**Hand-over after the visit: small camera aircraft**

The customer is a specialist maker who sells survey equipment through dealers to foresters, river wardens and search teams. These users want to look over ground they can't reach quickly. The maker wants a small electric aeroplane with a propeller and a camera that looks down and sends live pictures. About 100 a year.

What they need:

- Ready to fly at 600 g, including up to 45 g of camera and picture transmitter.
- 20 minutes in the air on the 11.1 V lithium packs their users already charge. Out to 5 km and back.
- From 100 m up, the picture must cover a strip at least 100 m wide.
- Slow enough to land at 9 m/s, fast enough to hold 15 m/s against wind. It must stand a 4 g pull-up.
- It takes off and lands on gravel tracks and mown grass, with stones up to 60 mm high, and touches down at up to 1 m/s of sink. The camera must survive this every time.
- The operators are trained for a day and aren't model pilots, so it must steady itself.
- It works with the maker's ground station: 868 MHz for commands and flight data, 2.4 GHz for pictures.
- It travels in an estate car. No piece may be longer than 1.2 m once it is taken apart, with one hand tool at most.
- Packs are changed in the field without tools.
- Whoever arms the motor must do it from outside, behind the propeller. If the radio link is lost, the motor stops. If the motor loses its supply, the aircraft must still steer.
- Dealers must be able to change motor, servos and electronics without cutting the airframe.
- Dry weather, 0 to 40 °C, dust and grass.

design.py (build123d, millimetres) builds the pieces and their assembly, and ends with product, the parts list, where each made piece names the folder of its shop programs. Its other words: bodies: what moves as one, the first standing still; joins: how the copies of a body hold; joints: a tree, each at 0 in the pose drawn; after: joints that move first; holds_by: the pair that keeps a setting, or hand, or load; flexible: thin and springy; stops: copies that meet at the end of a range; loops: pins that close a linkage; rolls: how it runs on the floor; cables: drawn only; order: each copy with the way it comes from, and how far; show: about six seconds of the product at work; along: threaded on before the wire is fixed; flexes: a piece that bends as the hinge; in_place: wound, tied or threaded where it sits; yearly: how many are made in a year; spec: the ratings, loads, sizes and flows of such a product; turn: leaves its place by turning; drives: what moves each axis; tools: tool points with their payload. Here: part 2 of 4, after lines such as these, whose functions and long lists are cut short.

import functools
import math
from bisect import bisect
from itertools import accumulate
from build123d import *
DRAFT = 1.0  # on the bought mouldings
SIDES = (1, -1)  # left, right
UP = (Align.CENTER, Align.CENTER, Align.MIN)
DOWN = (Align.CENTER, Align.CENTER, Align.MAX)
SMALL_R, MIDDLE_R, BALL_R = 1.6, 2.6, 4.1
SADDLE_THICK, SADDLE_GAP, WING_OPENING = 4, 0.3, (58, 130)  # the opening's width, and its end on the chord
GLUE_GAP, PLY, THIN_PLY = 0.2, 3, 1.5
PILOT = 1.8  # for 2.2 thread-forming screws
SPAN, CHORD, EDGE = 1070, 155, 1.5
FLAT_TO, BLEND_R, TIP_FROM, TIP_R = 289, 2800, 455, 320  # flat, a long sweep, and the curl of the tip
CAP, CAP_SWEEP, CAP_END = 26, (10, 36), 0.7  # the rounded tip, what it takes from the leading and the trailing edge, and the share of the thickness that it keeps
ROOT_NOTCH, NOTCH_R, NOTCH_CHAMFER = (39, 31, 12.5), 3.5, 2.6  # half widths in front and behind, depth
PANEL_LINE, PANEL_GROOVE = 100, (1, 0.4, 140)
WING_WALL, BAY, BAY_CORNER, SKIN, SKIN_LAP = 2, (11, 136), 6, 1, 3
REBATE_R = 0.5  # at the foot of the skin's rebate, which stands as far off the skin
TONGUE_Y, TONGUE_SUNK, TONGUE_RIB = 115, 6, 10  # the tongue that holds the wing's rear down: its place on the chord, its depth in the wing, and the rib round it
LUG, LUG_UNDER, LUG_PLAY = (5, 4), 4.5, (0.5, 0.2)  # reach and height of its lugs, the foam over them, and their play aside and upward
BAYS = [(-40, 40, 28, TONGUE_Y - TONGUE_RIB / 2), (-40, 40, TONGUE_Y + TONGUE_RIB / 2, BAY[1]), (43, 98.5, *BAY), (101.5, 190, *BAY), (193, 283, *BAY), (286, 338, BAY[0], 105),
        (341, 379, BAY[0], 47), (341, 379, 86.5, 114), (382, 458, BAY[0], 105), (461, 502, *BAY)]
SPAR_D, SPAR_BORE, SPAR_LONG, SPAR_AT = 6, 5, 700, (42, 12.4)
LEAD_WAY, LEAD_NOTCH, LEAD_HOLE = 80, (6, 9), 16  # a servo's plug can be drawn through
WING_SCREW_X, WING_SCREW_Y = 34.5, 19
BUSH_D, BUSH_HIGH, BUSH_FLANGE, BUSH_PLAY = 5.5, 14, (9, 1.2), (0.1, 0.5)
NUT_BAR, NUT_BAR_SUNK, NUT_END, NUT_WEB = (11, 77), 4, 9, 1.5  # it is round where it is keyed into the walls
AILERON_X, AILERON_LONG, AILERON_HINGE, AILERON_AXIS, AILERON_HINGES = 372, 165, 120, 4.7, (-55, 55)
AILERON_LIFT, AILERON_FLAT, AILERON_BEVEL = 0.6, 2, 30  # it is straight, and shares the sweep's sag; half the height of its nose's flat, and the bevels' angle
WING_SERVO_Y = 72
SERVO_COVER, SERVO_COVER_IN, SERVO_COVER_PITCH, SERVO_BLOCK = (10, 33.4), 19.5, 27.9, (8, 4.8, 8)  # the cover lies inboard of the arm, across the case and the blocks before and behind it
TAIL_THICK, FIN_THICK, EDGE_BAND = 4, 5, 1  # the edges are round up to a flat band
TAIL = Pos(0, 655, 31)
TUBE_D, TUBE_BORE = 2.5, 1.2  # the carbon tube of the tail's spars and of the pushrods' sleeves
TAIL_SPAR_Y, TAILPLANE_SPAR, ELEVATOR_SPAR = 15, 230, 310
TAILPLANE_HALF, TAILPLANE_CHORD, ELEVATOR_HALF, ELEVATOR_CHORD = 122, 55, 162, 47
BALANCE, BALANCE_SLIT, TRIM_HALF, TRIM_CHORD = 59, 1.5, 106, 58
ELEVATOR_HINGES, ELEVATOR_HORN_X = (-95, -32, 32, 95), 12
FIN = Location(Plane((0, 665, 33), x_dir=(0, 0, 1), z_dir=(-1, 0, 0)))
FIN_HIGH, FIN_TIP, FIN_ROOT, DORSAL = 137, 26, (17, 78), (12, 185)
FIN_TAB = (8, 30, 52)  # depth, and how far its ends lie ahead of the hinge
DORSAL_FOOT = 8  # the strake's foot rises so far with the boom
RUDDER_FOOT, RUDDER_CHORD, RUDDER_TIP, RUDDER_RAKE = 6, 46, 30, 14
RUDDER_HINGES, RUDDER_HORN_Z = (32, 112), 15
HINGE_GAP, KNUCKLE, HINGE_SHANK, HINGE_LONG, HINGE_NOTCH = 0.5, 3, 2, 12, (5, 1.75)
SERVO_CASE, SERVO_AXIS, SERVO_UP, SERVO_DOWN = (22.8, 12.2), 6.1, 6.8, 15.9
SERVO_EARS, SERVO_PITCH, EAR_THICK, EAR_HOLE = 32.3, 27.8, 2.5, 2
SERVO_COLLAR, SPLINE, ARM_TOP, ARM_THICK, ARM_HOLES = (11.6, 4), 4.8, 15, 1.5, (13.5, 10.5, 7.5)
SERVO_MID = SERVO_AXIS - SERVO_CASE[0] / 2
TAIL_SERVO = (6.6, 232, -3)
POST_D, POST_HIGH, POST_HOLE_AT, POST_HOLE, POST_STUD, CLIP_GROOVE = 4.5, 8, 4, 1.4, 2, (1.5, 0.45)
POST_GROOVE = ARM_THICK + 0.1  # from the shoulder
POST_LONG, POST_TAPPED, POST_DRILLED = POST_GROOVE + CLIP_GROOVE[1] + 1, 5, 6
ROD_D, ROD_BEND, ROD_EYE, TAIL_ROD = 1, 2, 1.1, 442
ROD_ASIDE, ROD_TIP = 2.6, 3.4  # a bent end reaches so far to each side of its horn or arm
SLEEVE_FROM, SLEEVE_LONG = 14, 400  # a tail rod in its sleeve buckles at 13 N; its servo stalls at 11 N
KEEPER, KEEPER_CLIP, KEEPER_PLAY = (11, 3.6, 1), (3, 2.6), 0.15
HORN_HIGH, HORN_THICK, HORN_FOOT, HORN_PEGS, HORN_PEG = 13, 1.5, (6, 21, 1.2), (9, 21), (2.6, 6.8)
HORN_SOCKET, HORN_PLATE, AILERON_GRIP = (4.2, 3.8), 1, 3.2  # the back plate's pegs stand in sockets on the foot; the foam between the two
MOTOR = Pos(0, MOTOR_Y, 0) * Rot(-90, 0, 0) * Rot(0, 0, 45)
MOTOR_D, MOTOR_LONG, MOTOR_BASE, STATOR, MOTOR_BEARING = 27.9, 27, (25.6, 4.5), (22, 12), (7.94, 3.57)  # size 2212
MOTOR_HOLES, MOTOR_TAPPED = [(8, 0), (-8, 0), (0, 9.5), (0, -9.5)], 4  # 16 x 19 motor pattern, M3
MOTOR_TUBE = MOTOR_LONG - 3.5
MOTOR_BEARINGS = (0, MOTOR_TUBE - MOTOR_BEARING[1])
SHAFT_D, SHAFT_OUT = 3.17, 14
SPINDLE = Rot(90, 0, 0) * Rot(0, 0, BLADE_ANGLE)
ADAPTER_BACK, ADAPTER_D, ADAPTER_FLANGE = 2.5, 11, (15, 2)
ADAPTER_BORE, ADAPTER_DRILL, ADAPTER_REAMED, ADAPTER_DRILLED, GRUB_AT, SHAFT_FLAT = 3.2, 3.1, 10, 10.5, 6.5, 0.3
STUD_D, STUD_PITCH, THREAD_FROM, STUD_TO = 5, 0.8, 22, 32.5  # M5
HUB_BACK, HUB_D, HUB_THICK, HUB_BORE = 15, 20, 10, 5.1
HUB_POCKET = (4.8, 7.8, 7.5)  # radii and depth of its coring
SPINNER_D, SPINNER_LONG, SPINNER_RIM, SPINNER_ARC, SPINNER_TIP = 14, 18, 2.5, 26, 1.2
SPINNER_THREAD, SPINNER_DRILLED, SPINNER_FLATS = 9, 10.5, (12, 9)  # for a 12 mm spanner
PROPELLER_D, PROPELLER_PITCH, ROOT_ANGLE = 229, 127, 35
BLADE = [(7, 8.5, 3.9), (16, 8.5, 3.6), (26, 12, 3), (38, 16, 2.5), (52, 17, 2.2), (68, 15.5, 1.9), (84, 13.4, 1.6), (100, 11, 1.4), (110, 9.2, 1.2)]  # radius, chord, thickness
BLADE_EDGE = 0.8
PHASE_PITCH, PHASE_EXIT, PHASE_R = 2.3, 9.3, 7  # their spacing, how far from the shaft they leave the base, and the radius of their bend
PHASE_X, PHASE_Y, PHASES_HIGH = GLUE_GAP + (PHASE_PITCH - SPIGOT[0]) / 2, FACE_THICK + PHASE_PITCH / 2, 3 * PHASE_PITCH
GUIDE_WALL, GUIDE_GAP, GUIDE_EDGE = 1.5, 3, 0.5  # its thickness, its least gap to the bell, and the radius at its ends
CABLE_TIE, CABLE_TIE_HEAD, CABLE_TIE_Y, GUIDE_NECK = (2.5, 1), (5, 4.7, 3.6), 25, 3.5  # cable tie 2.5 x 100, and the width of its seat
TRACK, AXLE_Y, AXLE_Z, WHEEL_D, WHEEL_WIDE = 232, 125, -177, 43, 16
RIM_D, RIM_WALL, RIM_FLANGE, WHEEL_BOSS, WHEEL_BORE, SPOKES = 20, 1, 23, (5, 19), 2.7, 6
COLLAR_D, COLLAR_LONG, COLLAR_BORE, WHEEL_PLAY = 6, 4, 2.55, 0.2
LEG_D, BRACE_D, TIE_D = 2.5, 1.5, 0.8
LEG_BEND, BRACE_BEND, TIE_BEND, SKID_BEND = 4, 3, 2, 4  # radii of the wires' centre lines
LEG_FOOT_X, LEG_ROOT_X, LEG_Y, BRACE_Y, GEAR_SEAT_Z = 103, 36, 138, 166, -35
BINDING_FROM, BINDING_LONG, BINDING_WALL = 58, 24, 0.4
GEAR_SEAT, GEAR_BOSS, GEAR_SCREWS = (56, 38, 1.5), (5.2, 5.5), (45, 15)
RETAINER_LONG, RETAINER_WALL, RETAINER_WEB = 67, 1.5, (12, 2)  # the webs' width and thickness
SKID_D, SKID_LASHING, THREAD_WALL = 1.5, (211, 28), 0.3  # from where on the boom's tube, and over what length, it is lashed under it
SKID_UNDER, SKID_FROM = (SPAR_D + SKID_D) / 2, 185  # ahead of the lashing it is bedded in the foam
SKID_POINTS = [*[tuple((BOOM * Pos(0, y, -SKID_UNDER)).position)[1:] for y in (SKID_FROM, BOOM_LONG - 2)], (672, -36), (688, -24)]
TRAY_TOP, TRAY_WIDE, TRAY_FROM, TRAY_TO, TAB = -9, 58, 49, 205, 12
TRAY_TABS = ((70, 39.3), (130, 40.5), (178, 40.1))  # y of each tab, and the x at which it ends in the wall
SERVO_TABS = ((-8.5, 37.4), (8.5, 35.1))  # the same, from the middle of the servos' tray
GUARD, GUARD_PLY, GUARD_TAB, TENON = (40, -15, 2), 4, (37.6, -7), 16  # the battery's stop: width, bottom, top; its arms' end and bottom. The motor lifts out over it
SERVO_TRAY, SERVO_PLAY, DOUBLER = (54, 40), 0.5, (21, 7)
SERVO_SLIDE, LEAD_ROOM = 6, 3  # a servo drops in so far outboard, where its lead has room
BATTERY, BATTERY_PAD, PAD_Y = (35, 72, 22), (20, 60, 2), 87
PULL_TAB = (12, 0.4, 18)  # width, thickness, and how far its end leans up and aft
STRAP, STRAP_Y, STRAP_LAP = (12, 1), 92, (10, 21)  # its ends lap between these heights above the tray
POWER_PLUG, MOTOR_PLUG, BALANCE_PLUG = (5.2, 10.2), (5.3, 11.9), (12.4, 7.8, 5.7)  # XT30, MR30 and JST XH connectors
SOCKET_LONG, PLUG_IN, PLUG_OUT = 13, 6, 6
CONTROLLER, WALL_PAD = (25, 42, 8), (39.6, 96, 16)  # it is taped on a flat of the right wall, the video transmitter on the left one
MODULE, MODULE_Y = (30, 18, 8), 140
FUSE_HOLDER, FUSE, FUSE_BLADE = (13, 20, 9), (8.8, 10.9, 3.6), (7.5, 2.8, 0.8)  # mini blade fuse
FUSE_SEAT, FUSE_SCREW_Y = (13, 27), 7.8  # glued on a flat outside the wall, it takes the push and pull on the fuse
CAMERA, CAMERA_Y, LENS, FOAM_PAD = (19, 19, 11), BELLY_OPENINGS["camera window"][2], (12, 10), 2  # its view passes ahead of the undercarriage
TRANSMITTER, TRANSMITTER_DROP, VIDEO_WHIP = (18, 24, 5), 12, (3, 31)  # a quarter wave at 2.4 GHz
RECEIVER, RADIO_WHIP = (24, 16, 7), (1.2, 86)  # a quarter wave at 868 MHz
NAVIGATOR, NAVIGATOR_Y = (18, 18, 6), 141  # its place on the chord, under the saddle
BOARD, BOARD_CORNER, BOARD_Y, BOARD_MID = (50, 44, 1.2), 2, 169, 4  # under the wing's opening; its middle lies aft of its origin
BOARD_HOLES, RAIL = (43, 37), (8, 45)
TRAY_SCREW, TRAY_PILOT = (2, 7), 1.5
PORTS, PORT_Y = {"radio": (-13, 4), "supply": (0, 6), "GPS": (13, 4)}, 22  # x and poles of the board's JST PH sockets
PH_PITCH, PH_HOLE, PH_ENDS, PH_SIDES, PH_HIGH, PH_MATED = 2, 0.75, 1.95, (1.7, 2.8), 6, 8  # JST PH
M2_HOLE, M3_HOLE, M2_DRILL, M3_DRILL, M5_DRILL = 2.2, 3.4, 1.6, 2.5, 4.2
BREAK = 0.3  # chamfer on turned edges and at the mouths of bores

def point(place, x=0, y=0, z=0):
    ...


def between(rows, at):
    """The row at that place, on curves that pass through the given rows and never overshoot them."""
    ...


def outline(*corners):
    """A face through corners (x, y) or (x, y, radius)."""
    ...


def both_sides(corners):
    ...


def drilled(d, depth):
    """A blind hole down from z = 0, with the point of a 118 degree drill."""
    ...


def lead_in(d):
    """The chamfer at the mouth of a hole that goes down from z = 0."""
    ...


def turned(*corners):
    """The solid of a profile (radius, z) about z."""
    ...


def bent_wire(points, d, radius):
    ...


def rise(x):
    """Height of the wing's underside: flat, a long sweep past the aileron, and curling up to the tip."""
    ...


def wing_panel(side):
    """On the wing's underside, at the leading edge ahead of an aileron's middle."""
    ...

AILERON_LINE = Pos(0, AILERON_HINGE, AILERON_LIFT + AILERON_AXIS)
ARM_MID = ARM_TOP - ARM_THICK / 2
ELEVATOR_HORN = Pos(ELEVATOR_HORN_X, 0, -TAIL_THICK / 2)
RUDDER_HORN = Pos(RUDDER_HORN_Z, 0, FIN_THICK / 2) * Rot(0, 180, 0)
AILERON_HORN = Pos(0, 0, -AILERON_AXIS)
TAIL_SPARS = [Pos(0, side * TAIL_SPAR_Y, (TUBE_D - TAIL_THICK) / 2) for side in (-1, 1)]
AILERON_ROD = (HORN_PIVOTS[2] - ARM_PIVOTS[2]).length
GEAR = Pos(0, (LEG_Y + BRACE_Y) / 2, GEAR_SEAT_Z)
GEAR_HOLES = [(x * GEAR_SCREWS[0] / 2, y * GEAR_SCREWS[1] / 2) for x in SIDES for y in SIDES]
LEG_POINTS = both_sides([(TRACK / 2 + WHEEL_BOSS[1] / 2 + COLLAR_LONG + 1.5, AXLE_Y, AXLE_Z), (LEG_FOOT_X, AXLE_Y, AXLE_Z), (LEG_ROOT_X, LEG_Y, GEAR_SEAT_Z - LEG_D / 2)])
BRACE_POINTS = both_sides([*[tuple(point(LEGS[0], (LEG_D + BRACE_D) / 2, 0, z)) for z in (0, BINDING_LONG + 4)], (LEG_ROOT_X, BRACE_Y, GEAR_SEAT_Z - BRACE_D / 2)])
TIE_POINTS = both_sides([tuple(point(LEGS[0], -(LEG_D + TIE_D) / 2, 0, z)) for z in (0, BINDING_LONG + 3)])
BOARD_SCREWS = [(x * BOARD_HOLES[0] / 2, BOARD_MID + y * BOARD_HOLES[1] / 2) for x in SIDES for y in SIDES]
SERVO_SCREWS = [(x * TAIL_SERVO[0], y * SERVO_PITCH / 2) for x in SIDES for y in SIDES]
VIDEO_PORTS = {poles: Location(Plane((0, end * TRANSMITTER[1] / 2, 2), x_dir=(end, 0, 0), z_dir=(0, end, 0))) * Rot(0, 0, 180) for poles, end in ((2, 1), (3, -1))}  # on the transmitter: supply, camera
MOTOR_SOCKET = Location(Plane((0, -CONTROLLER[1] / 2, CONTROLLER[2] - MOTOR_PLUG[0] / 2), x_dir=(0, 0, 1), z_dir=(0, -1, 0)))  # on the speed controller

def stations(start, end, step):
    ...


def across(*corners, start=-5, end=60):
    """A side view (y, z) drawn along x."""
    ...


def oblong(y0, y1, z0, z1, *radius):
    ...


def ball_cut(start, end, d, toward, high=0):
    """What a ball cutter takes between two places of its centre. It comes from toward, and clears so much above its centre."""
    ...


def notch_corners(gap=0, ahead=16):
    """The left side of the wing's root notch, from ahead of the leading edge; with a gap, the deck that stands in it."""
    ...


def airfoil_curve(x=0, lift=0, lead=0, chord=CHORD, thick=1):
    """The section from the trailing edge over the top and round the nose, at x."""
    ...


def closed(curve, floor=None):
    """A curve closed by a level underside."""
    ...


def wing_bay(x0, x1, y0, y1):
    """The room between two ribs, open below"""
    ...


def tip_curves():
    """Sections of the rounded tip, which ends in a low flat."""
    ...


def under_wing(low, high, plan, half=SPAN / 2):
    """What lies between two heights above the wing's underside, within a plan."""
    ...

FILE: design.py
def skin_corners(gap=0):
    """The plan of the lower skin, clear of the ailerons and the root notch"""
    front, back, end = BAY[0] - SKIN_LAP + 1 - gap, BAY[1] + SKIN_LAP - 1 + gap, BAYS[-1][1] + SKIN_LAP + gap
    inner, outer, beam = AILERON_X - AILERON_LONG / 2 - 4 + gap, AILERON_X + AILERON_LONG / 2 + 4 - gap, AILERON_HINGE - 3.5 + gap
    root, screws = WING_SCREW_X + 7 - gap, WING_SCREW_Y + 6 - gap
    return both_sides([(root, screws, 2), (root, front, 2), (end, front, 2), (end, back, 2), (outer, back, 2), (outer, beam, 2), (inner, beam, 2), (inner, back, 2)])


def servo_pocket():
    """Middle and sizes of an aileron servo's pocket on the left panel"""
    inboard, outboard = -ARM_MID - SERVO_DOWN - 0.8, ROD_ASIDE + 1
    return ((inboard + outboard) / 2, WING_SERVO_Y + SERVO_MID), (outboard - inboard, SERVO_EARS + 0.6)


def servo_seat():
    (x, y), (long, wide) = servo_pocket()
    return oblong(AILERON_X + x - long / 2, AILERON_X + x + long / 2, y - wide / 2, y + wide / 2, SMALL_R)


def tongue_slot(gap=0):
    """Plan of the wing's slot for its tongue."""
    x, y = WING_OPENING[0] / 2 - LUG_PLAY[0] + SMALL_R - 0.1 + gap, PLY / 2 + 0.15 + gap
    return oblong(-x, x, TONGUE_Y - y, TONGUE_Y + y, SMALL_R)


def hinge_notches(xs, y=0):
    """Plans of the notches for the knuckles, on a hinge line at y"""
    return [oblong(x - HINGE_NOTCH[0] / 2, x + HINGE_NOTCH[0] / 2, y - HINGE_NOTCH[1], y + HINGE_NOTCH[1], SMALL_R) for x in xs]


def aileron_bay():
    """Plans of the left aileron's bay and of its hinges' notches."""
    hinges = [point(wing_panel(1) * AILERON_LINE, x).X for x in AILERON_HINGES]
    half = AILERON_LONG / 2 + 1.5
    return [oblong(AILERON_X - half, AILERON_X + half, AILERON_HINGE - HINGE_GAP, CHORD + 8, SMALL_R), *hinge_notches(hinges, AILERON_HINGE)]


def wing_grooves():
    """Both ends of the spar's groove and of the way for the servos' leads, through the ribs"""
    leads = (servo_seat()[0][0] + LEAD_NOTCH[0] / 2, LEAD_WAY, SKIN + LEAD_NOTCH[1] - LEAD_NOTCH[0] / 2)
    return [((-x, y, z), (x, y, z)) for x, y, z in ((SPAR_LONG / 2, *SPAR_AT), leads)]


def hinge_hole(x, way):
    """The mouth of the hole for a hinge's shank, forward (-1) or aft (1) of the hinge line; its z points out."""
    return Pos(x, way * HINGE_GAP, 0) * Rot(90 * way, 0, 0)


def wing_hinge_holes():
    return [wing_panel(side) * AILERON_LINE * hinge_hole(x, -1) for side in SIDES for x in AILERON_HINGES]


def hinge_holes(places):
    return [drilled(HINGE_SHANK, HINGE_LONG).moved(place) for place in places]


def outer_panel():
    """The rising part of the left wing, and its tip."""
    sweep = [airfoil_curve(x, rise(x)) for x in stations(FLAT_TO, SPAN / 2 - CAP, 10)]
    return [Solid.make_loft([closed(curve) for curve in curves]) for curves in (sweep, tip_curves())]


@functools.cache
def panel_path():
    """The middle of a panel line's round groove, which runs out at both ends."""
    (wide, deep, long), top = PANEL_GROOVE, airfoil_curve(PANEL_LINE)
    places = [t for k in range(48) if abs((top @ (t := k / 54)).Y - CHORD / 2) < long / 2]
    return Edge.make_spline([top @ t + Vector(0, (top % t).Z, -(top % t).Y) * (wide / 2 + (0.1 if t in (places[0], places[-1]) else -deep)) for t in places])


def make_wing():
    outer, tip = outer_panel()
    with BuildPart() as panel_line:
        with BuildSketch(Plane(panel_path() @ 0, z_dir=panel_path() % 0)):
            Circle(PANEL_GROOVE[0] / 2)
        sweep(path=panel_path())
    with BuildPart() as seat:
        extrude(Plane.XY.offset(-2) * outline(*servo_seat()), amount=30)
        split(bisect_by=Plane(wing_panel(1)).offset(SERVO_CASE[1]), keep=Keep.BOTTOM)
    with BuildPart() as aileron_room:
        for plan in aileron_bay():
            extrude(Plane.XY.offset(-2) * outline(*plan), amount=30)
    with BuildPart() as rebate:
        add(under_wing(-2, SKIN, outline(*skin_corners(REBATE_R))))
        walls = [face for face in rebate.faces() if abs(face.normal_at().Z) < 0.1]
        fillet([edge for wall in walls for edge in wall.edges() if (edge @ 0.5).Z > rise((edge @ 0.5).X) + SKIN / 2], REBATE_R)
    left = [*[wing_bay(*bay) for bay in BAYS[2:]], seat.part, aileron_room.part, panel_line.part]
    with BuildPart() as wing:
        add(Solid.extrude(Face(closed(airfoil_curve(-FLAT_TO))), (2 * FLAT_TO, 0, 0)))
        add([outer, tip, outer.mirror(Plane.YZ), tip.mirror(Plane.YZ)])
        notch = Plane.XY.offset(NOTCH_CHAMFER) * outline(*both_sides(notch_corners()))
        extrude(notch, amount=20, mode=Mode.SUBTRACT)
        extrude(-notch, amount=NOTCH_CHAMFER + 1, taper=-45, mode=Mode.SUBTRACT)
        add(rebate.part, mode=Mode.SUBTRACT)
        add([*[wing_bay(*bay) for bay in BAYS[:2]], *left, *[cut.mirror(Plane.YZ) for cut in left]], mode=Mode.SUBTRACT)
        extrude(outline(*tongue_slot()), amount=TONGUE_SUNK, mode=Mode.SUBTRACT)
        for ends in wing_grooves():
            add(ball_cut(*ends, SPAR_D, (0, 0, -1), 15), mode=Mode.SUBTRACT)
        with Locations(*[(side * WING_SCREW_X, WING_SCREW_Y, BUSH_HIGH - BUSH_FLANGE[1]) for side in SIDES]):
            Cylinder(BUSH_FLANGE[0] / 2 + BUSH_PLAY[1], 10, align=UP, mode=Mode.SUBTRACT)
            Cylinder(BUSH_D / 2 + BUSH_PLAY[0], BUSH_HIGH, align=DOWN, mode=Mode.SUBTRACT)
        add(hinge_holes(wing_hinge_holes()), mode=Mode.SUBTRACT)
    return wing.part


def skin_windows():
    """Corners of the skin's windows under the two servos and round the tongue"""
    (x, y), (long, wide) = servo_pocket()
    return [oblong(side * (AILERON_X + x) - long / 2 - 1, side * (AILERON_X + x) + long / 2 + 1, y - wide / 2 - 0.5, y + wide / 2 + 0.5, 1) for side in SIDES] + [tongue_slot(REBATE_R)]


def make_wing_skin():
    with BuildPart() as skin:
        add(under_wing(0, SKIN, outline(*skin_corners())))
        with BuildSketch():
            add([outline(*window) for window in skin_windows()])
            with Locations((0, LEAD_WAY)):
                Circle(LEAD_HOLE / 2)
        extrude(amount=30, both=True, mode=Mode.SUBTRACT)
    return skin.part


def tube(d, bore, long):
    with BuildPart() as part:
        with BuildSketch():
            Circle(d / 2)
            Circle(bore / 2, mode=Mode.SUBTRACT)
        extrude(amount=long)
    return part.part


def make_spar():
    return tube(SPAR_D, SPAR_BORE, SPAR_LONG)


def make_wing_bush():
    under, bore = BUSH_HIGH - BUSH_FLANGE[1], M3_HOLE / 2
    return turned((bore, 0), (BUSH_D / 2 - BREAK, 0), (BUSH_D / 2, BREAK), (BUSH_D / 2, under), (BUSH_FLANGE[0] / 2, under), (BUSH_FLANGE[0] / 2, BUSH_HIGH), (bore, BUSH_HIGH))


def make_wing_tongue():
    """Glued across the wing's underside. Its two lugs hook under the saddle, against the lift behind the screws"""
    neck, top = WING_OPENING[0] / 2 - LUG_PLAY[0], -LUG_UNDER - LUG_PLAY[1]
    end, low = neck + LUG[0], top - LUG[1]
    with BuildPart() as tongue:
        with BuildSketch():
            add(outline(*both_sides([(neck - 12, 0, 3), (neck - 5, low, 3), (end, low, 2), (end, top, 0.5), (neck, top, 0.3), (neck, TONGUE_SUNK, 1)])))
        extrude(amount=PLY)
    return tongue.part


def make_nut_bar():
    d, long = NUT_BAR
    with BuildPart() as bar:
        with BuildSketch(Plane.YZ):
            with Locations((0, -NUT_BAR_SUNK)):
                Circle(d / 2)
            Rectangle(d, d, align=(Align.CENTER, Align.MIN), mode=Mode.SUBTRACT)
        extrude(amount=long / 2, both=True)
        with BuildSketch(Plane.YZ):  # a T between the ends, with round roots
            for side in SIDES:
                with Locations((side * (NUT_WEB + d) / 2, -NUT_WEB - d / 2)):
                    RectangleRounded(d, d, NUT_WEB)
        extrude(amount=long / 2 - NUT_END, both=True, mode=Mode.SUBTRACT)
        with Locations(*[(side * WING_SCREW_X, 0) for side in SIDES]):
            Cylinder(1.97, 5, align=DOWN, mode=Mode.SUBTRACT)  # M3 heat-set inserts
            Cylinder(M3_HOLE / 2, 2 * d, mode=Mode.SUBTRACT)
    return bar.part


# ---------------------------------------------------------------- control surfaces and tail

def hinge_cuts(xs, way):
    """The notches for the knuckles and the holes for the shanks"""
    return [*[Solid.extrude(Plane.XY.offset(-10) * outline(*plan), (0, 0, 20)) for plan in hinge_notches(xs)], *hinge_holes([hinge_hole(x, way) for x in xs])]


def peg_places(seat):
    return [(point(seat, 0, y).X, point(seat, 0, y).Y) for y in HORN_PEGS]


def peg_holes(seat):
    """For the pegs of a horn's back plate."""
    return [Solid.make_cylinder(HORN_PEG[0] / 2, 20, Plane((x, y, -10))) for x, y in peg_places(seat)]


def plate_recess():
    """Plan of the recess for an aileron horn's back plate"""
    (wide, long, _), middle = HORN_FOOT, sum(HORN_PEGS) / 2
    return oblong(-wide / 2 - 0.2, wide / 2 + 0.2, middle - long / 2 - 0.2, middle + long / 2 + 0.2, 2)


def aileron_section(x=0):
    return airfoil_curve(x, -AILERON_AXIS, -AILERON_HINGE)


def make_aileron():
    high = 2 * AILERON_AXIS
    nose = [(HINGE_GAP, AILERON_FLAT), (HINGE_GAP + (high - AILERON_FLAT) * math.tan(math.radians(AILERON_BEVEL)), high), (CHORD, high)]
    with BuildPart() as aileron:
        extrude(Face(closed(aileron_section())), amount=AILERON_LONG / 2, both=True)
        add(across(*nose, *[(y, -z) for y, z in nose[::-1]], start=-AILERON_LONG, end=AILERON_LONG), mode=Mode.INTERSECT)
        extrude(Plane.XY.offset(AILERON_GRIP - AILERON_AXIS) * outline(*plate_recess()), amount=10, mode=Mode.SUBTRACT)
        add(hinge_cuts(AILERON_HINGES, 1) + peg_holes(AILERON_HORN), mode=Mode.SUBTRACT)
    return aileron.part


def tail_plate(corners, thick):
    """Foam sheet with round edges."""
    with BuildPart() as plate:
        extrude(outline(*corners), amount=thick / 2, both=True)
        fillet([*plate.edges().group_by(Axis.Z)[0], *plate.edges().group_by(Axis.Z)[-1]], (thick - EDGE_BAND) / 2)
    return plate.part


def spar_groove(place, long):
    """Both ends of the groove for a tail spar that lies flush with the underside"""
    return point(place, -long / 2), point(place, long / 2)


def make_tailplane_spar():
    return tube(TUBE_D, TUBE_BORE, TAILPLANE_SPAR)


def make_elevator_spar():
    return tube(TUBE_D, TUBE_BORE, ELEVATOR_SPAR)


def tailplane_outline():
    return oblong(-TAILPLANE_HALF, TAILPLANE_HALF, -TAILPLANE_CHORD, -HINGE_GAP, 3)


def fin_slot():
    """Plan of the tailplane's slot for the fin's tab"""
    ahead = FIN.position.Y - TAIL.position.Y
    return oblong(-FIN_THICK / 2, FIN_THICK / 2, ahead - FIN_TAB[2] - SMALL_R, ahead - FIN_TAB[1] + SMALL_R, SMALL_R)


def make_tailplane():
    with BuildPart() as tailplane:
        add(tail_plate(tailplane_outline(), TAIL_THICK))
        add(ball_cut(*spar_groove(TAIL_SPARS[0], TAILPLANE_SPAR), TUBE_D, (0, 0, -1), TAIL_THICK), mode=Mode.SUBTRACT)
        extrude(outline(*fin_slot()), amount=TAIL_THICK, both=True, mode=Mode.SUBTRACT)
        add(hinge_cuts(ELEVATOR_HINGES, -1), mode=Mode.SUBTRACT)
    return tailplane.part


def elevator_outline():
    slit = TAILPLANE_HALF + BALANCE_SLIT
    return both_sides([(slit, HINGE_GAP, SMALL_R), (slit, -BALANCE, 3), (ELEVATOR_HALF, -BALANCE, 4), (ELEVATOR_HALF, ELEVATOR_CHORD, 5), (TRIM_HALF, ELEVATOR_CHORD, 3), (TRIM_HALF, TRIM_CHORD, 4)])


def make_elevator():
    with BuildPart() as elevator:
        add(tail_plate(elevator_outline(), TAIL_THICK))
        add(ball_cut(*spar_groove(TAIL_SPARS[1], ELEVATOR_SPAR), TUBE_D, (0, 0, -1), TAIL_THICK), mode=Mode.SUBTRACT)
        add(hinge_cuts(ELEVATOR_HINGES, 1) + peg_holes(ELEVATOR_HORN), mode=Mode.SUBTRACT)
    return elevator.part


def fin_outline():
    low = -FIN_TAB[0] - 4
    return [(low, -DORSAL[1], 3), (DORSAL[0], -DORSAL[1], 4), (FIN_ROOT[0], -FIN_ROOT[1], 20), (FIN_HIGH, -FIN_TIP, 14), (FIN_HIGH, -HINGE_GAP, 3), (low, -HINGE_GAP, 3)]


def fin_foot():
    """What is cut off under the fin. It leaves the foot, its tab, and room for the elevator"""
    (deep, aft, fore), nose = FIN_TAB, TAIL.position.Y - TAILPLANE_CHORD - FIN.position.Y
    low, ahead = -deep - 8, -DORSAL[1] - 5
    return [(DORSAL_FOOT * (nose - ahead) / (nose + DORSAL[1]), ahead, SMALL_R), (0, nose), (0, -fore, SMALL_R), (-deep, -fore), (-deep, -aft), (0, -aft, SMALL_R),
            (0, -15), (RUDDER_FOOT + 1, 4, SMALL_R), (low, 4, SMALL_R), (low, ahead, SMALL_R)]


def make_fin():
    with BuildPart() as fin:
        add(tail_plate(fin_outline(), FIN_THICK))
        extrude(outline(*fin_foot()), amount=FIN_THICK, both=True, mode=Mode.SUBTRACT)
        add(hinge_cuts(RUDDER_HINGES, -1), mode=Mode.SUBTRACT)
    return fin.part


def rudder_outline():
    heel = RUDDER_FOOT + RUDDER_CHORD * math.tan(math.radians(RUDDER_RAKE))
    return [(RUDDER_FOOT - 1, HINGE_GAP, 3), (FIN_HIGH, HINGE_GAP, 3), (FIN_HIGH - 3, RUDDER_TIP, 12), (heel, RUDDER_CHORD, 10)]


def make_rudder():
    with BuildPart() as rudder:
        add(tail_plate(rudder_outline(), FIN_THICK))
        add(hinge_cuts(RUDDER_HINGES, 1) + peg_holes(RUDDER_HORN), mode=Mode.SUBTRACT)
    return rudder.part


def make_hinge_fork():
    with BuildPart() as fork:
        Cylinder(KNUCKLE / 2, KNUCKLE, rotation=(0, 90, 0))
        with Locations(Rot(90, 0, 0)):
            Cylinder(HINGE_SHANK / 2, HINGE_LONG, align=UP)
        Cylinder(KNUCKLE / 2 + 0.1, 1.2, rotation=(0, 90, 0), mode=Mode.SUBTRACT)
        Cylinder(0.4, KNUCKLE, rotation=(0, 90, 0))
    return fork.part


def make_hinge_eye():
    with BuildPart() as eye:
        with BuildSketch(Plane.YZ):
            Circle(KNUCKLE / 2)
            Rectangle(KNUCKLE, 1.4, align=(Align.MIN, Align.CENTER))
            Circle(0.43, mode=Mode.SUBTRACT)
        extrude(amount=0.55, both=True)
        with Locations(Rot(-90, 0, 0) * Pos(0, 0, KNUCKLE / 2 + 0.2)):
            Cylinder(HINGE_SHANK / 2, HINGE_LONG - KNUCKLE / 2 - 0.2, align=UP)
    return eye.part


# ---------------------------------------------------------------- servos and linkages

def make_servo_case():
    with BuildPart() as case:
        with BuildSketch(Plane.XY.offset(-SERVO_DOWN)):
            with Locations((SERVO_MID, 0)):
                RectangleRounded(*SERVO_CASE, 0.6)
        extrude(amount=SERVO_DOWN + SERVO_UP)
        with BuildSketch():
            with Locations((SERVO_MID, 0)):
                RectangleRounded(SERVO_EARS, SERVO_CASE[1], 1)
                with GridLocations(SERVO_PITCH, 0, 2, 1):
                    Circle(EAR_HOLE / 2, mode=Mode.SUBTRACT)
        extrude(amount=EAR_THICK)
        with BuildSketch(Plane.XY.offset(SERVO_UP)):
            Circle(SERVO_COLLAR[0] / 2)
            with Locations((-6.6, 0)):
                Circle(2.8)  # over the last idler gear
        extrude(amount=SERVO_COLLAR[1])
        with Locations((0, 0, SERVO_UP)):
            Cylinder(SPLINE / 2 + 0.04, SERVO_COLLAR[1], align=UP, mode=Mode.SUBTRACT)
    return case.part


def make_servo_output():
    """The output shaft with its arm, as screwed together"""
    with BuildPart() as output:
        with Locations((0, 0, SERVO_UP + 0.1)):
            Cylinder(SPLINE / 2, ARM_TOP - SERVO_UP - 0.1, align=UP)
        with Locations((0, 0, ARM_TOP)):
            Cylinder(SPLINE / 2 + 1.2, ARM_TOP - SERVO_UP - SERVO_COLLAR[1] - 0.3, align=DOWN)
            Cylinder(1.8, 1, align=UP)
        with BuildSketch(Plane.XY.offset(ARM_TOP)):
            SlotCenterPoint((ARM_HOLES[0] / 2, 0), (ARM_HOLES[0], 0), 5)
            for reach, d in zip(ARM_HOLES, (POST_STUD + 0.08, ROD_EYE, ROD_EYE)):
                with Locations((reach, 0)):
                    Circle(d / 2, mode=Mode.SUBTRACT)
        extrude(amount=-ARM_THICK)
        with Locations((0, 0, ARM_TOP + 1)):
            for turn in (0, 90):
                Box(2.4, 0.5, 1, rotation=(0, 0, turn), mode=Mode.SUBTRACT)
    return output.part


def make_rod_connector():
    r, stud, groove, far = POST_D / 2, POST_STUD / 2, CLIP_GROOVE[0] / 2, POST_GROOVE + CLIP_GROOVE[1]
    with BuildPart() as post:
        add(turned((0, POST_HIGH), (r - BREAK, POST_HIGH), (r, POST_HIGH - BREAK), (r, 0), (stud, 0), (stud, -POST_GROOVE), (groove, -POST_GROOVE),
                   (groove, -far), (stud, -far), (stud, BREAK - POST_LONG), (stud - BREAK, -POST_LONG), (0, -POST_LONG)))
        with Locations((0, 0, POST_HIGH)):
            Cylinder(1, POST_TAPPED, align=DOWN, mode=Mode.SUBTRACT)  # M2
            add(drilled(M2_DRILL, POST_DRILLED), mode=Mode.SUBTRACT)
        with Locations((0, 0, POST_HOLE_AT)):
            Cylinder(POST_HOLE / 2, POST_D, rotation=(0, 90, 0), mode=Mode.SUBTRACT)
    return post.part


def rod_points(long, hooked=False):
    """A pushrod from the tip at its horn; a hooked one is bent at its servo too."""
    return [(ROD_TIP, 0, 0), (-ROD_ASIDE, 0, 0), (-ROD_ASIDE, -long, 0), *([(ROD_TIP, -long, 0)] if hooked else [])]


def make_tail_pushrod():
    return bent_wire(rod_points(TAIL_ROD), ROD_D, ROD_BEND)


def make_aileron_pushrod():
    return bent_wire(rod_points(AILERON_ROD, hooked=True), ROD_D, ROD_BEND)


def make_rod_sleeve():
    return tube(TUBE_D, TUBE_BORE, SLEEVE_LONG)


def make_rod_keeper():
    """Its cheek slips over a rod's bent end, behind the horn or arm, and its jaws snap on the rod"""
    (long, wide, thick), cheek = KEEPER, HORN_THICK / 2 + KEEPER_PLAY
    with BuildPart() as keeper:
        with BuildSketch(Plane.YZ.offset(cheek)):
            add(outline(*oblong(-long, wide / 2, -wide / 2, wide / 2, 0.4)))
            Circle(ROD_D / 2 + 0.02, mode=Mode.SUBTRACT)
        extrude(amount=thick)
        with BuildSketch(Plane.XZ.offset(long)):
            add(outline(*oblong(-ROD_ASIDE - ROD_D, cheek, -KEEPER_CLIP[1] / 2, KEEPER_CLIP[1] / 2)))
            with Locations((-ROD_ASIDE, 0)):
                Circle(ROD_D / 2 - 0.02, mode=Mode.SUBTRACT)
                Rectangle(ROD_D, 0.92 * ROD_D, align=(Align.MAX, Align.CENTER), mode=Mode.SUBTRACT)
        extrude(amount=-KEEPER_CLIP[0])
    return keeper.part


def make_horn():
    wide, long, thick = HORN_FOOT
    middle = sum(HORN_PEGS) / 2
    with BuildPart() as horn:
        with BuildSketch(Plane.YZ):
            add(outline((middle - long / 2 + 0.5, -0.5), (middle + long / 2 - 1.5, -0.5), (2, -HORN_HIGH - 2), (-2, -HORN_HIGH + 2)))
            with Locations((0, -HORN_HIGH)):
                Circle(3)
                Circle(ROD_EYE / 2, mode=Mode.SUBTRACT)
        extrude(amount=HORN_THICK / 2, both=True)
        with BuildSketch():
            with Locations((0, middle)):
                RectangleRounded(wide, long, 2)
        extrude(amount=-thick)
        with Locations(*[(0, y) for y in HORN_PEGS]):
            Cylinder(HORN_SOCKET[0] / 2, HORN_SOCKET[1] + 0.6, align=DOWN)
            Cylinder(HORN_PEG[0] / 2 + 0.03, HORN_SOCKET[1], align=DOWN, mode=Mode.SUBTRACT)
    return horn.part


def make_horn_plate():
    """It lies on the far side of the foam, and its pegs are cemented into the horn."""
    with BuildPart() as plate:
        with BuildSketch():
            with Locations((0, sum(HORN_PEGS) / 2)):
                RectangleRounded(*HORN_FOOT[:2], 2)
        extrude(amount=HORN_PLATE)
        with Locations(*[(0, y) for y in HORN_PEGS]):
            Cylinder(HORN_PEG[0] / 2, HORN_PEG[1], align=DOWN)
        chamfer(plate.edges().group_by(Axis.Z)[0], 0.4)
    return plate.part


# ---------------------------------------------------------------- motor and propeller

def make_motor_base():
    with BuildPart() as base:
        with BuildSketch():
            Circle(MOTOR_BASE[0] / 2)
            with PolarLocations(MOTOR_BASE[0] / 2, 4, 45):
                Circle(4.3, mode=Mode.SUBTRACT)
            with Locations(*MOTOR_HOLES):
                Circle(1.5, mode=Mode.SUBTRACT)
        extrude(amount=MOTOR_BASE[1])
        Cylinder(MOTOR_BEARING[0] / 2 + 1, MOTOR_TUBE, align=UP)
        Cylinder(MOTOR_BEARING[0] / 2 - 1, MOTOR_TUBE, align=UP, mode=Mode.SUBTRACT)
        with Locations(*[(0, 0, z) for z in MOTOR_BEARINGS]):
            Cylinder(MOTOR_BEARING[0] / 2, MOTOR_BEARING[1], align=UP, mode=Mode.SUBTRACT)
    return base.part


def make_motor_bearing():
    return tube(MOTOR_BEARING[0], SHAFT_D + 0.04, MOTOR_BEARING[1])


def make_motor_stator():
    with BuildPart() as stator:
        with Locations((0, 0, (MOTOR_BASE[1] + 1 + MOTOR_TUBE) / 2)):
            Cylinder(STATOR[0] / 2, STATOR[1])
            Cylinder(STATOR[0] / 2 - 1, MOTOR_TUBE - MOTOR_BASE[1] - 1)  # twelve coils stand out at both ends
            Cylinder(MOTOR_BEARING[0] / 2 + 1, MOTOR_LONG, mode=Mode.SUBTRACT)
            with PolarLocations(STATOR[0] / 2, 12):
                Box(9, 0.9, MOTOR_LONG, mode=Mode.SUBTRACT)
    return stator.part

def make_motor_rotor():
    r, rim, shaft, lid = MOTOR_D / 2, MOTOR_BASE[1] + 0.5, SHAFT_D / 2, MOTOR_LONG - 2.5
    with BuildPart() as rotor:
        add(turned((0, -SHAFT_OUT), (shaft - 0.3, -SHAFT_OUT), (shaft, 0.3 - SHAFT_OUT), (shaft, -0.5), (3, -0.5), (3, -0.05), (shaft, -0.05), (shaft, MOTOR_TUBE + 0.05), (3, MOTOR_TUBE + 0.05),
                   (3, lid), (r - 1, lid), (r - 1, rim), (r, rim), (r, lid + 0.5), (r - 1, lid + 1.5), (4.5, lid + 1.5), (4.5, MOTOR_LONG), (0, MOTOR_LONG)))
        with Locations((0, 0, (MOTOR_BASE[1] + 1 + MOTOR_TUBE) / 2)):
            with PolarLocations(STATOR[0] / 2 + 0.25, 14):
                Box(1.9, 4, STATOR[1], align=(Align.MIN, Align.CENTER, Align.CENTER))  # magnets
        with Locations((0, 0, lid)):
            with PolarLocations(8.5, 6):
                Cylinder(2.5, 4, mode=Mode.SUBTRACT)
        with Locations(MOTOR.inverse() * SPINDLE * Pos(shaft - SHAFT_FLAT, 0, GRUB_AT)):
            Box(1, SHAFT_D, 5, align=(Align.MIN, Align.CENTER, Align.CENTER), mode=Mode.SUBTRACT)  # the flat for a set screw
    return rotor.part


def adapter_profile():
    """Body, flange and stud, from the motor's end."""
    r, flange, stud, under = ADAPTER_D / 2, ADAPTER_FLANGE[0] / 2, STUD_D / 2, HUB_BACK - ADAPTER_FLANGE[1]
    return [(r - 0.5, ADAPTER_BACK), (r, ADAPTER_BACK + 0.5), (r, under - 2), (flange, under), (flange, HUB_BACK), (stud, HUB_BACK), (stud, STUD_TO - 0.6), (stud - 0.6, STUD_TO)]


def make_propeller_adapter():
    with BuildPart() as adapter:
        add(turned((0, ADAPTER_BACK), *adapter_profile(), (0, STUD_TO)))
        with Locations(Pos(0, 0, ADAPTER_BACK) * Rot(180, 0, 0)):
            add(drilled(ADAPTER_DRILL, ADAPTER_DRILLED), mode=Mode.SUBTRACT)
            Cylinder(ADAPTER_BORE / 2, ADAPTER_REAMED, align=DOWN, mode=Mode.SUBTRACT)
            add(lead_in(ADAPTER_BORE), mode=Mode.SUBTRACT)
        with Locations((0, 0, GRUB_AT)):
            Cylinder(1.5, ADAPTER_D, rotation=(0, 90, 0), mode=Mode.SUBTRACT)  # M3, tapped right through for two opposed set screws
    return adapter.part


def blade_frame(radius):
    """At the middle of a blade's section: y toward the leading edge, z toward its cambered front."""
    return Pos(radius, 0, 0) * Rot(min(math.degrees(math.atan2(PROPELLER_PITCH, 2 * math.pi * radius)), ROOT_ANGLE), 0, 0)


def blade_section(radius, narrow=1):
    _, chord, thick = between(BLADE, min(radius, BLADE[-1][0]))
    frame, camber = blade_frame(radius), thick - BLADE_EDGE
    top = [(-0.5, BLADE_EDGE), (-0.25, BLADE_EDGE + 0.58 * camber), (0, BLADE_EDGE + 0.93 * camber), (0.2, thick), (0.38, BLADE_EDGE + 0.62 * camber), (0.48, BLADE_EDGE + 0.05 * camber), (0.5, 0.3), (0.46, 0)]
    points = [point(frame, 0, u * chord * narrow, v - thick / 2) for u, v in top]
    heel = point(frame, 0, -chord * narrow / 2, -thick / 2)
    return Wire([Edge.make_spline(points, parameters=[0, 2, 4, 5.7, 7.3, 8.5, 9.1, 9.8]), Edge.make_line(points[-1], heel), Edge.make_line(heel, points[0])])


def make_propeller():
    first, last = BLADE[0][0], BLADE[-1][0]
    turns = [math.radians(15 * k) for k in range(6)]
    blade = Solid.make_loft([blade_section(first + (last - first) * k / 16) for k in range(17)])
    tip = Solid.make_loft([blade_section(last + (PROPELLER_D / 2 - last) * math.sin(t) / math.sin(turns[-1]), math.cos(t)) for t in turns])
    with BuildPart() as propeller:
        with BuildSketch():
            Circle(HUB_D / 2)
        extrude(amount=HUB_THICK / 2, both=True, taper=DRAFT)
        with PolarLocations(0, 3):
            add(blade + tip)
        with BuildSketch(Plane.XY.offset(-HUB_THICK / 2)):  # coring
            Circle(HUB_POCKET[1])
            Circle(HUB_POCKET[0], mode=Mode.SUBTRACT)
            with PolarLocations(HUB_D / 4, 6):
                Rectangle(HUB_D / 2, 1.8, mode=Mode.SUBTRACT)
        extrude(amount=HUB_POCKET[2], taper=DRAFT, mode=Mode.SUBTRACT)
        Cylinder(HUB_BORE / 2, HUB_THICK, mode=Mode.SUBTRACT)
        with Locations(Rot(180, 0, 0) * Pos(0, 0, HUB_THICK / 2)):
            add(lead_in(HUB_BORE), mode=Mode.SUBTRACT)
    return propeller.part


def make_spinner_nut():
    r = SPINNER_D / 2
    with BuildPart() as nut:
        with BuildSketch(Plane.XZ):
            with BuildLine():
                Polyline((SPINNER_TIP, SPINNER_LONG), (0, SPINNER_LONG), (0, 0), (r, 0), (r, SPINNER_RIM))
                RadiusArc((r, SPINNER_RIM), (SPINNER_TIP, SPINNER_LONG), -SPINNER_ARC)
            make_face()
        revolve(axis=Axis.Z)
        Cylinder(STUD_D / 2, SPINNER_THREAD, align=UP, mode=Mode.SUBTRACT)  # M5
        with Locations(Rot(180, 0, 0)):
            add([drilled(M5_DRILL, SPINNER_DRILLED), lead_in(STUD_D)], mode=Mode.SUBTRACT)
        with GridLocations(SPINNER_FLATS[0] + r, 0, 2, 1):
            Box(r, SPINNER_D, SPINNER_FLATS[1], align=UP, mode=Mode.SUBTRACT)
    return nut.part


# ---------------------------------------------------------------- undercarriage

def make_leg_wire():
    return bent_wire(LEG_POINTS, LEG_D, LEG_BEND)


def make_leg_brace():
    return bent_wire(BRACE_POINTS, BRACE_D, BRACE_BEND)


def make_cross_tie():
    return bent_wire(TIE_POINTS, TIE_D, TIE_BEND)


def make_tail_skid():
    return bent_wire([(0, y, z) for y, z in SKID_POINTS], SKID_D, SKID_BEND)


def lashing_section(wall):
    """Across the boom, round its tube and the skid's wire."""
    circles = ((0, SPAR_D / 2 + wall), (-SKID_UNDER, SKID_D / 2 + wall))
    lean = math.asin((circles[0][1] - circles[1][1]) / SKID_UNDER)
    with BuildSketch() as section:
        for z, r in circles:
            with Locations((0, z)):
                Circle(r)
        add(outline(*both_sides([(r * math.cos(lean), z - r * math.sin(lean)) for z, r in circles])))
    return section.face()


def make_skid_lashing():
    """Thread wound round boom tube and skid, and soaked in epoxy"""
    with BuildPart() as lashing:
        with BuildSketch():
            add(lashing_section(THREAD_WALL))
            add(lashing_section(0), mode=Mode.SUBTRACT)
        extrude(amount=-SKID_LASHING[1])
    return lashing.part


def make_binding():
    """Copper wire wound round tie, leg and brace, and filled with solder."""
    wires = [(-(LEG_D + TIE_D) / 2, TIE_D), (0, LEG_D), ((LEG_D + BRACE_D) / 2, BRACE_D)]
    with BuildPart() as binding:
        with BuildSketch():
            with Locations(((BRACE_D - TIE_D) / 2, 0)):
                SlotOverall(TIE_D + LEG_D + BRACE_D + 2 * BINDING_WALL, LEG_D + 2 * BINDING_WALL)
            for x, d in wires:
                with Locations((x, 0)):
                    Circle(d / 2 + 0.02, mode=Mode.SUBTRACT)
        extrude(amount=BINDING_LONG)
    return binding.part


def make_gear_seat():
    with BuildPart() as seat:
        with BuildSketch():
            RectangleRounded(*GEAR_SEAT[:2], 3)
            with GridLocations(18, 0, 2, 1):
                RectangleRounded(14, 8, 3, mode=Mode.SUBTRACT)
        extrude(amount=GEAR_SEAT[2])
        with Locations(*GEAR_HOLES):
            Cylinder(GEAR_BOSS[0] / 2, GEAR_BOSS[1], align=UP)
            Cylinder(PILOT / 2, GEAR_BOSS[1], align=UP, mode=Mode.SUBTRACT)
    return seat.part


def make_gear_retainer():
    wires = [(LEG_Y - GEAR.position.Y, LEG_D), (BRACE_Y - GEAR.position.Y, BRACE_D)]
    with BuildPart() as retainer:
        with GridLocations(GEAR_SCREWS[0], 0, 2, 1):
            Box(RETAINER_WEB[0], BRACE_Y - LEG_Y, RETAINER_WEB[1], align=DOWN)
        for wall, mode in ((RETAINER_WALL, Mode.ADD), (0, Mode.SUBTRACT)):
            with BuildSketch(Plane.YZ):
                for y, d in wires:
                    with Locations((y, 0)):
                        SlotCenterToCenter(d, d + 2 * wall, rotation=90)
                Rectangle(50, 10, align=(Align.CENTER, Align.MIN), mode=Mode.SUBTRACT)
            extrude(amount=RETAINER_LONG / 2, both=True, mode=mode)
        with Locations(*GEAR_HOLES):
            Cylinder(1.25, 5, mode=Mode.SUBTRACT)
    return retainer.part


def make_wheel_hub():
    r, half, lean, boss, ends = RIM_D / 2, WHEEL_WIDE / 2, 0.15, WHEEL_BOSS[0] / 2, WHEEL_BOSS[1] / 2
    inner, web, flange = r - RIM_WALL - lean, RIM_WALL / 2, half + RIM_WALL
    with BuildPart() as hub:
        add(turned((0, -ends), (boss - lean, -ends), (boss, -web), (inner - lean, -web), (inner, -half), (r - lean, -half), (r, half), (RIM_FLANGE / 2, half),
                   (RIM_FLANGE / 2, flange), (inner + lean, flange), (inner, web), (boss, web), (boss - lean, ends), (0, ends)))
        with BuildSketch():
            with PolarLocations((inner + boss) / 2, SPOKES):
                Rectangle(inner - boss + 1.2, RIM_WALL)
        extrude(amount=half - 2, both=True, taper=DRAFT)
        Cylinder(WHEEL_BORE / 2, WHEEL_BOSS[1], mode=Mode.SUBTRACT)
        with Locations(Rot(180, 0, 0) * Pos(0, 0, ends)):
            add(lead_in(WHEEL_BORE), mode=Mode.SUBTRACT)
    return hub.part


def make_tyre():
    r, half, bore = WHEEL_D / 2, WHEEL_WIDE / 2, RIM_D / 2 - 0.15
    return turned((bore, -half), (r, -half, 4.5), (r, half, 4.5), (bore, half))


def make_wheel_collar():
    with BuildPart() as collar:
        Cylinder(COLLAR_D / 2, COLLAR_LONG, align=UP)
        Cylinder(COLLAR_BORE / 2, COLLAR_LONG, align=UP, mode=Mode.SUBTRACT)
        chamfer(collar.edges().filter_by(GeomType.CIRCLE), BREAK)
        with Locations((0, 0, COLLAR_LONG / 2)):
            Cylinder(1, COLLAR_D, rotation=(0, 90, 0), mode=Mode.SUBTRACT)  # M2, tapped right through
    return collar.part


# ---------------------------------------------------------------- trays and equipment

def tabbed(wide, start, end, tabs):
    """Corners of a tray's left side, with its tabs."""
    x, half = wide / 2, TAB / 2
    return [(x, start, 3), *[c for y, out in tabs for c in ((x, y - half), (out - GLUE_GAP, y - half, 0.5), (out - GLUE_GAP, y + half, 0.5), (x, y + half))], (x, end, 5)]


def make_equipment_tray():
    nose = [(TENON / 2 - 0.1, TRAY_FROM - GUARD_PLY), (TENON / 2 - 0.1, TRAY_FROM), (GUARD[0] / 2, TRAY_FROM, 2)]
    with BuildPart() as tray:
        with BuildSketch():
            add(outline(*both_sides(nose + tabbed(TRAY_WIDE, TRAY_FROM + 11, TRAY_TO, TRAY_TABS))))
            with Locations((0, BOARD_Y)):
                with Locations((0, 2)):
                    RectangleRounded(BOARD_HOLES[0] - RAIL[0] - 1, BOARD_HOLES[1] - 1, 4, mode=Mode.SUBTRACT)
                with Locations(*BOARD_SCREWS):
                    Circle(TRAY_PILOT / 2, mode=Mode.SUBTRACT)
            with Locations((0, STRAP_Y)):
                with GridLocations(BATTERY[0] + PLY, 0, 2, 1):
                    RectangleRounded(PLY, STRAP[0] + 2, 0.5, mode=Mode.SUBTRACT)
            for y, long in ((TRAY_TABS[0][0] + 1, 20), (TRAY_TABS[1][0] - 5, 44)):
                with Locations((0, y)):
                    with GridLocations(35, 0, 2, 1):
                        RectangleRounded(13, long, 4, mode=Mode.SUBTRACT)
        extrude(amount=PLY)
    return tray.part


def make_battery_stop():
    """Stands between battery and motor, on the tray's tenon and on a tab in each wall"""
    (wide, bottom, top), (end, low) = GUARD, GUARD_TAB
    with BuildPart() as stop:
        with BuildSketch():
            add(outline(*both_sides([(wide / 2, bottom, 3), (wide / 2, low), (end - GLUE_GAP, low, 0.5), (end - GLUE_GAP, top, 0.5)])))
            with Locations((0, TRAY_TOP - PLY / 2)):
                Rectangle(TENON, PLY + 0.15, mode=Mode.SUBTRACT)
        extrude(amount=GUARD_PLY)
    return stop.part


def make_board_rail():
    with BuildPart() as rail:
        with BuildSketch():
            RectangleRounded(*RAIL, 1)
            with GridLocations(0, BOARD_HOLES[1], 1, 2):
                Circle(TRAY_PILOT / 2, mode=Mode.SUBTRACT)
        extrude(amount=PLY)
    return rail.part


def make_servo_tray():
    half, long = TAIL_SERVO[0] + (SERVO_CASE[1] + SERVO_PLAY) / 2 + SERVO_SLIDE, SERVO_CASE[0] + SERVO_PLAY
    window = [(DOUBLER[0] / 2, long / 2), (DOUBLER[0] / 2, long / 2 + LEAD_ROOM, 1), (half, long / 2 + LEAD_ROOM, 1)]
    with BuildPart() as tray:
        with BuildSketch():
            add(outline(*both_sides(tabbed(SERVO_TRAY[0], -SERVO_TRAY[1] / 2, SERVO_TRAY[1] / 2, SERVO_TABS))))
            add(outline(*both_sides([*window, *[(x, -y, *radius) for x, y, *radius in window[::-1]]])), mode=Mode.SUBTRACT)
            with Locations(*SERVO_SCREWS):
                Circle(TRAY_PILOT / 2, mode=Mode.SUBTRACT)
        extrude(amount=PLY)
    return tray.part


def make_servo_doubler():
    """Glued under each end of the servos' window, so that their screws have twice the wood"""
    with BuildPart() as doubler:
        with BuildSketch():
            with Locations((0, (SERVO_CASE[0] + SERVO_PLAY + DOUBLER[1]) / 2)):
                RectangleRounded(*DOUBLER, 1)
            with Locations(*[(x, y) for x, y in SERVO_SCREWS if y > 0]):
                Circle(TRAY_PILOT / 2, mode=Mode.SUBTRACT)
        extrude(amount=PLY)
    return doubler.part


def make_servo_block():
    """Glued in an aileron servo's pocket, for a screw of its cover"""
    with BuildPart() as block:
        Box(*SERVO_BLOCK, align=UP)
        Cylinder(PILOT / 2, 6, align=UP, mode=Mode.SUBTRACT)
    return block.part


def make_servo_cover():
    """Screwed on under the wing, it holds an aileron servo in its pocket"""
    with BuildPart() as cover:
        with BuildSketch():
            RectangleRounded(*SERVO_COVER, 2)
            with GridLocations(0, SERVO_COVER_PITCH, 1, 2):
                Circle(1.25, mode=Mode.SUBTRACT)
        extrude(amount=-THIN_PLY)
    return cover.part


def cased(size, radius):
    """A sleeved or cased unit, standing on z = 0, with its edges along y round."""
    with BuildPart() as unit:
        Box(*size, align=UP)
        fillet(unit.edges().filter_by(Axis.Y), radius)
    return unit.part


def make_battery():
    return cased(BATTERY, 3)


def make_pull_tab():
    """A ribbon on the battery's front, by which it is peeled off its pad and lifted"""
    (wide, thick, lean), top = PULL_TAB, BATTERY[2]
    return across((0, 0), (0, top), (lean, top + lean), (lean - thick, top + lean + thick / 2), (-thick, top + thick / 2), (-thick, 0), start=-wide / 2, end=wide / 2)


def make_balance_plug():
    with BuildPart() as plug:
        Box(*BALANCE_PLUG[:2], BALANCE_PLUG[2] - 1.6, align=UP)
        with GridLocations(7.5, 0, 2, 1):
            Box(0.8, *BALANCE_PLUG[1:], align=UP)  # its keys
    return plug.part


def make_power_module():
    return cased(MODULE, 1.5)


def make_battery_pad():
    with BuildPart() as pad:
        Box(*BATTERY_PAD, align=UP)
    return pad.part


def make_speed_controller():
    with BuildPart() as controller:
        add(cased(CONTROLLER, 2.5))
        with Locations(MOTOR_SOCKET):
            add(socket_half(MOTOR_PLUG))
    return controller.part


def fuse_blades():
    return [Solid.make_box(*FUSE_BLADE, Plane((-FUSE_BLADE[0], side * (FUSE[1] - FUSE_BLADE[1]) / 2 - FUSE_BLADE[1] / 2, -FUSE_BLADE[2] / 2))) for side in SIDES]


def make_fuse():
    with BuildPart() as fuse:
        Box(*FUSE, align=(Align.MIN, Align.CENTER, Align.CENTER))
        add(fuse_blades())
    return fuse.part


def make_fuse_holder():
    with BuildPart() as holder:
        Box(*FUSE_HOLDER)
        fillet(holder.edges().filter_by(Axis.X), 1.5)
        with Locations((FUSE_HOLDER[0] / 2, 0, 0)):
            with GridLocations(0, FUSE[1] - FUSE_BLADE[1], 1, 2):  # its contacts spring on the blades
                Box(FUSE_BLADE[0] + 0.5, FUSE_BLADE[1] + 0.2, FUSE_BLADE[2] - 0.04, align=(Align.MAX, Align.CENTER, Align.CENTER), mode=Mode.SUBTRACT)
        with Locations(*[Pos(FUSE_HOLDER[0] / 2, side * FUSE_SCREW_Y, 0) * Rot(0, 90, 0) for side in SIDES]):
            Cylinder(PILOT / 2, 6, align=DOWN, mode=Mode.SUBTRACT)
    return holder.part


def make_fuse_seat():
    """The fuse passes through it, and the holder is screwed on behind it"""
    with BuildPart() as seat:
        with BuildSketch():
            RectangleRounded(*FUSE_SEAT, 2)
            Rectangle(FUSE[2] + 0.5, FUSE[1] + 0.5, mode=Mode.SUBTRACT)
            with GridLocations(0, 2 * FUSE_SCREW_Y, 1, 2):
                Circle(1.25, mode=Mode.SUBTRACT)
        extrude(amount=THIN_PLY)
    return seat.part


def make_receiver():
    """It hangs under the tray, with its whip straight down through the air exit"""
    with BuildPart() as unit:
        add(cased(RECEIVER, 1))
        with Locations((0, 0, RECEIVER[2])):
            Cylinder(RADIO_WHIP[0] / 2, RADIO_WHIP[1], align=UP)
    return unit.part


def make_video_transmitter():
    """Its whip stands upright"""
    with BuildPart() as unit:
        add(cased(TRANSMITTER, 1))
        with Locations(Pos(TRANSMITTER[0] / 2, TRANSMITTER[1] / 2 - VIDEO_WHIP[0], TRANSMITTER[2] - VIDEO_WHIP[0] / 2 - 0.2) * Rot(0, 90, 0)):
            Cylinder(VIDEO_WHIP[0] / 2, VIDEO_WHIP[1], align=UP)
        for poles, port in VIDEO_PORTS.items():
            with Locations(port):
                add(ph_socket(poles))
    return unit.part


def make_gps_receiver():
    with BuildPart() as unit:
        Box(*NAVIGATOR[:2], NAVIGATOR[2] - 2, align=UP)
        Box(NAVIGATOR[0] - 3, NAVIGATOR[1] - 3, NAVIGATOR[2], align=UP)  # patch aerial
    return unit.part


def make_battery_strap():
    """The part of the strap that passes under the tray and stays there"""
    x, thick = BATTERY[0] / 2, STRAP[1]
    with BuildPart() as strap:
        with BuildSketch(Plane.XZ):
            add(outline(*both_sides([(x + thick, STRAP_LAP[1]), (x + thick, -PLY - thick, thick)])))
            add(outline(*both_sides([(x, STRAP_LAP[1]), (x, -PLY)])), mode=Mode.SUBTRACT)
        extrude(amount=STRAP[0] / 2, both=True)
    return strap.part


def make_strap_flap():
    """The part of the strap that closes over the battery"""
    x, top, thick = BATTERY[0] / 2 + STRAP[1], BATTERY_PAD[2] + BATTERY[2], STRAP[1]
    with BuildPart() as flap:
        with BuildSketch(Plane.XZ):
            add(outline(*both_sides([(x + thick, STRAP_LAP[0]), (x + thick, top + thick, 3 + thick)])))
            add(outline(*both_sides([(x, STRAP_LAP[0]), (x, top, 3)])), mode=Mode.SUBTRACT)
        extrude(amount=STRAP[0] / 2, both=True)
    return flap.part


def shroud(size, inset):
    """The keyed outline of an XT30 or MR30 connector."""
    x, y = size[0] / 2 - inset, size[1] / 2 - inset
    return outline((-x, -y), (x, -y), (x, y - 1.4), (x - 1.4, y), (1.4 - x, y), (-x, y - 1.4))


def socket_half(size):
    with BuildPart() as socket:
        extrude(shroud(size, 0), amount=SOCKET_LONG)
        extrude(Plane.XY.offset(SOCKET_LONG) * shroud(size, 0.6), amount=-PLUG_IN, mode=Mode.SUBTRACT)
    return socket.part


def plug_half(size):
    with BuildPart() as plug:
        extrude(Plane.XY.offset(SOCKET_LONG) * shroud(size, 0.58), amount=-PLUG_IN)
        extrude(Plane.XY.offset(SOCKET_LONG) * shroud(size, 0), amount=PLUG_OUT)
    return plug.part


def make_power_socket():
    return socket_half(POWER_PLUG)


def make_power_plug():
    return plug_half(POWER_PLUG)


def make_motor_plug():
    return plug_half(MOTOR_PLUG)


def make_cable_tie():
    """Closed round the phase leads and the guide's neck, with its head away from the bell and its tail cut flush"""
    (wide, thick), r, top = CABLE_TIE, PHASE_PITCH / 2, PHASES_HIGH / 2
    with BuildPart() as tie:
        with Locations((-r - thick / 2, 0, top)):
            Box(*CABLE_TIE_HEAD, align=UP)
        fillet(tie.edges().filter_by(Axis.Z), thick)
        with BuildSketch(Plane.XZ):
            add(outline(*oblong(-r - thick, r + GUIDE_WALL + thick, -top - thick, top + thick, thick)))
            add(outline((-r, -top, r), (r + GUIDE_WALL, -top), (r + GUIDE_WALL, top), (-r, top, r)), mode=Mode.SUBTRACT)
        extrude(amount=wide / 2, both=True)
    return tie.part


def ph_outline(poles, inset):
    half = (poles - 1) * PH_PITCH / 2 + PH_ENDS - inset
    return outline(*oblong(-half, half, inset - PH_SIDES[0], PH_SIDES[1] - inset))


def ph_socket(poles, tails=0):
    """A JST PH header, its pins along x; one wall has the slot for the plug's key."""
    with BuildPart() as socket:
        extrude(ph_outline(poles, 0), amount=PH_HIGH)
        extrude(Plane.XY.offset(1.2) * ph_outline(poles, 0.5), amount=PH_HIGH, mode=Mode.SUBTRACT)
        with Locations((0, -PH_SIDES[0], 2)):
            Box(PH_PITCH, 1.2, PH_HIGH, align=UP, mode=Mode.SUBTRACT)
        if tails:
            with GridLocations(PH_PITCH, 0, poles, 1):
                Box(0.5, 0.5, tails, align=DOWN)
    return socket.part


def ph_plug(poles):
    with BuildPart() as plug:
        extrude(Plane.XY.offset(1.2) * ph_outline(poles, 0.48), amount=PH_MATED - 1.2)
        extrude(Plane.XY.offset(PH_MATED) * ph_outline(poles, 0.05), amount=-1)
        with Locations((0, 0.5 - PH_SIDES[0], PH_MATED)):
            Box(PH_PITCH - 0.3, 0.9, PH_MATED - 2.5, align=DOWN)
    return plug.part


def make_data_socket():
    return ph_socket(PORTS["radio"][1], tails=3.4)


def make_supply_socket():
    return ph_socket(PORTS["supply"][1], tails=3.4)


def make_data_plug():
    return ph_plug(PORTS["radio"][1])


def make_supply_plug():
    return ph_plug(PORTS["supply"][1])


def make_video_plug():
    return ph_plug(2)


def make_camera_plug():
    return ph_plug(3)


def make_camera():
    with BuildPart() as camera:
        Box(*CAMERA, align=DOWN)
        fillet(camera.edges().filter_by(Axis.Z), 2)
        with Locations((0, 0, -CAMERA[2])):
            Cylinder(LENS[0] / 2, LENS[1], align=DOWN)
            with Locations((0, 0, -LENS[1])):
                Cone(LENS[0] / 2 - 1, LENS[0] / 4, 1, align=UP, mode=Mode.SUBTRACT)
    return camera.part
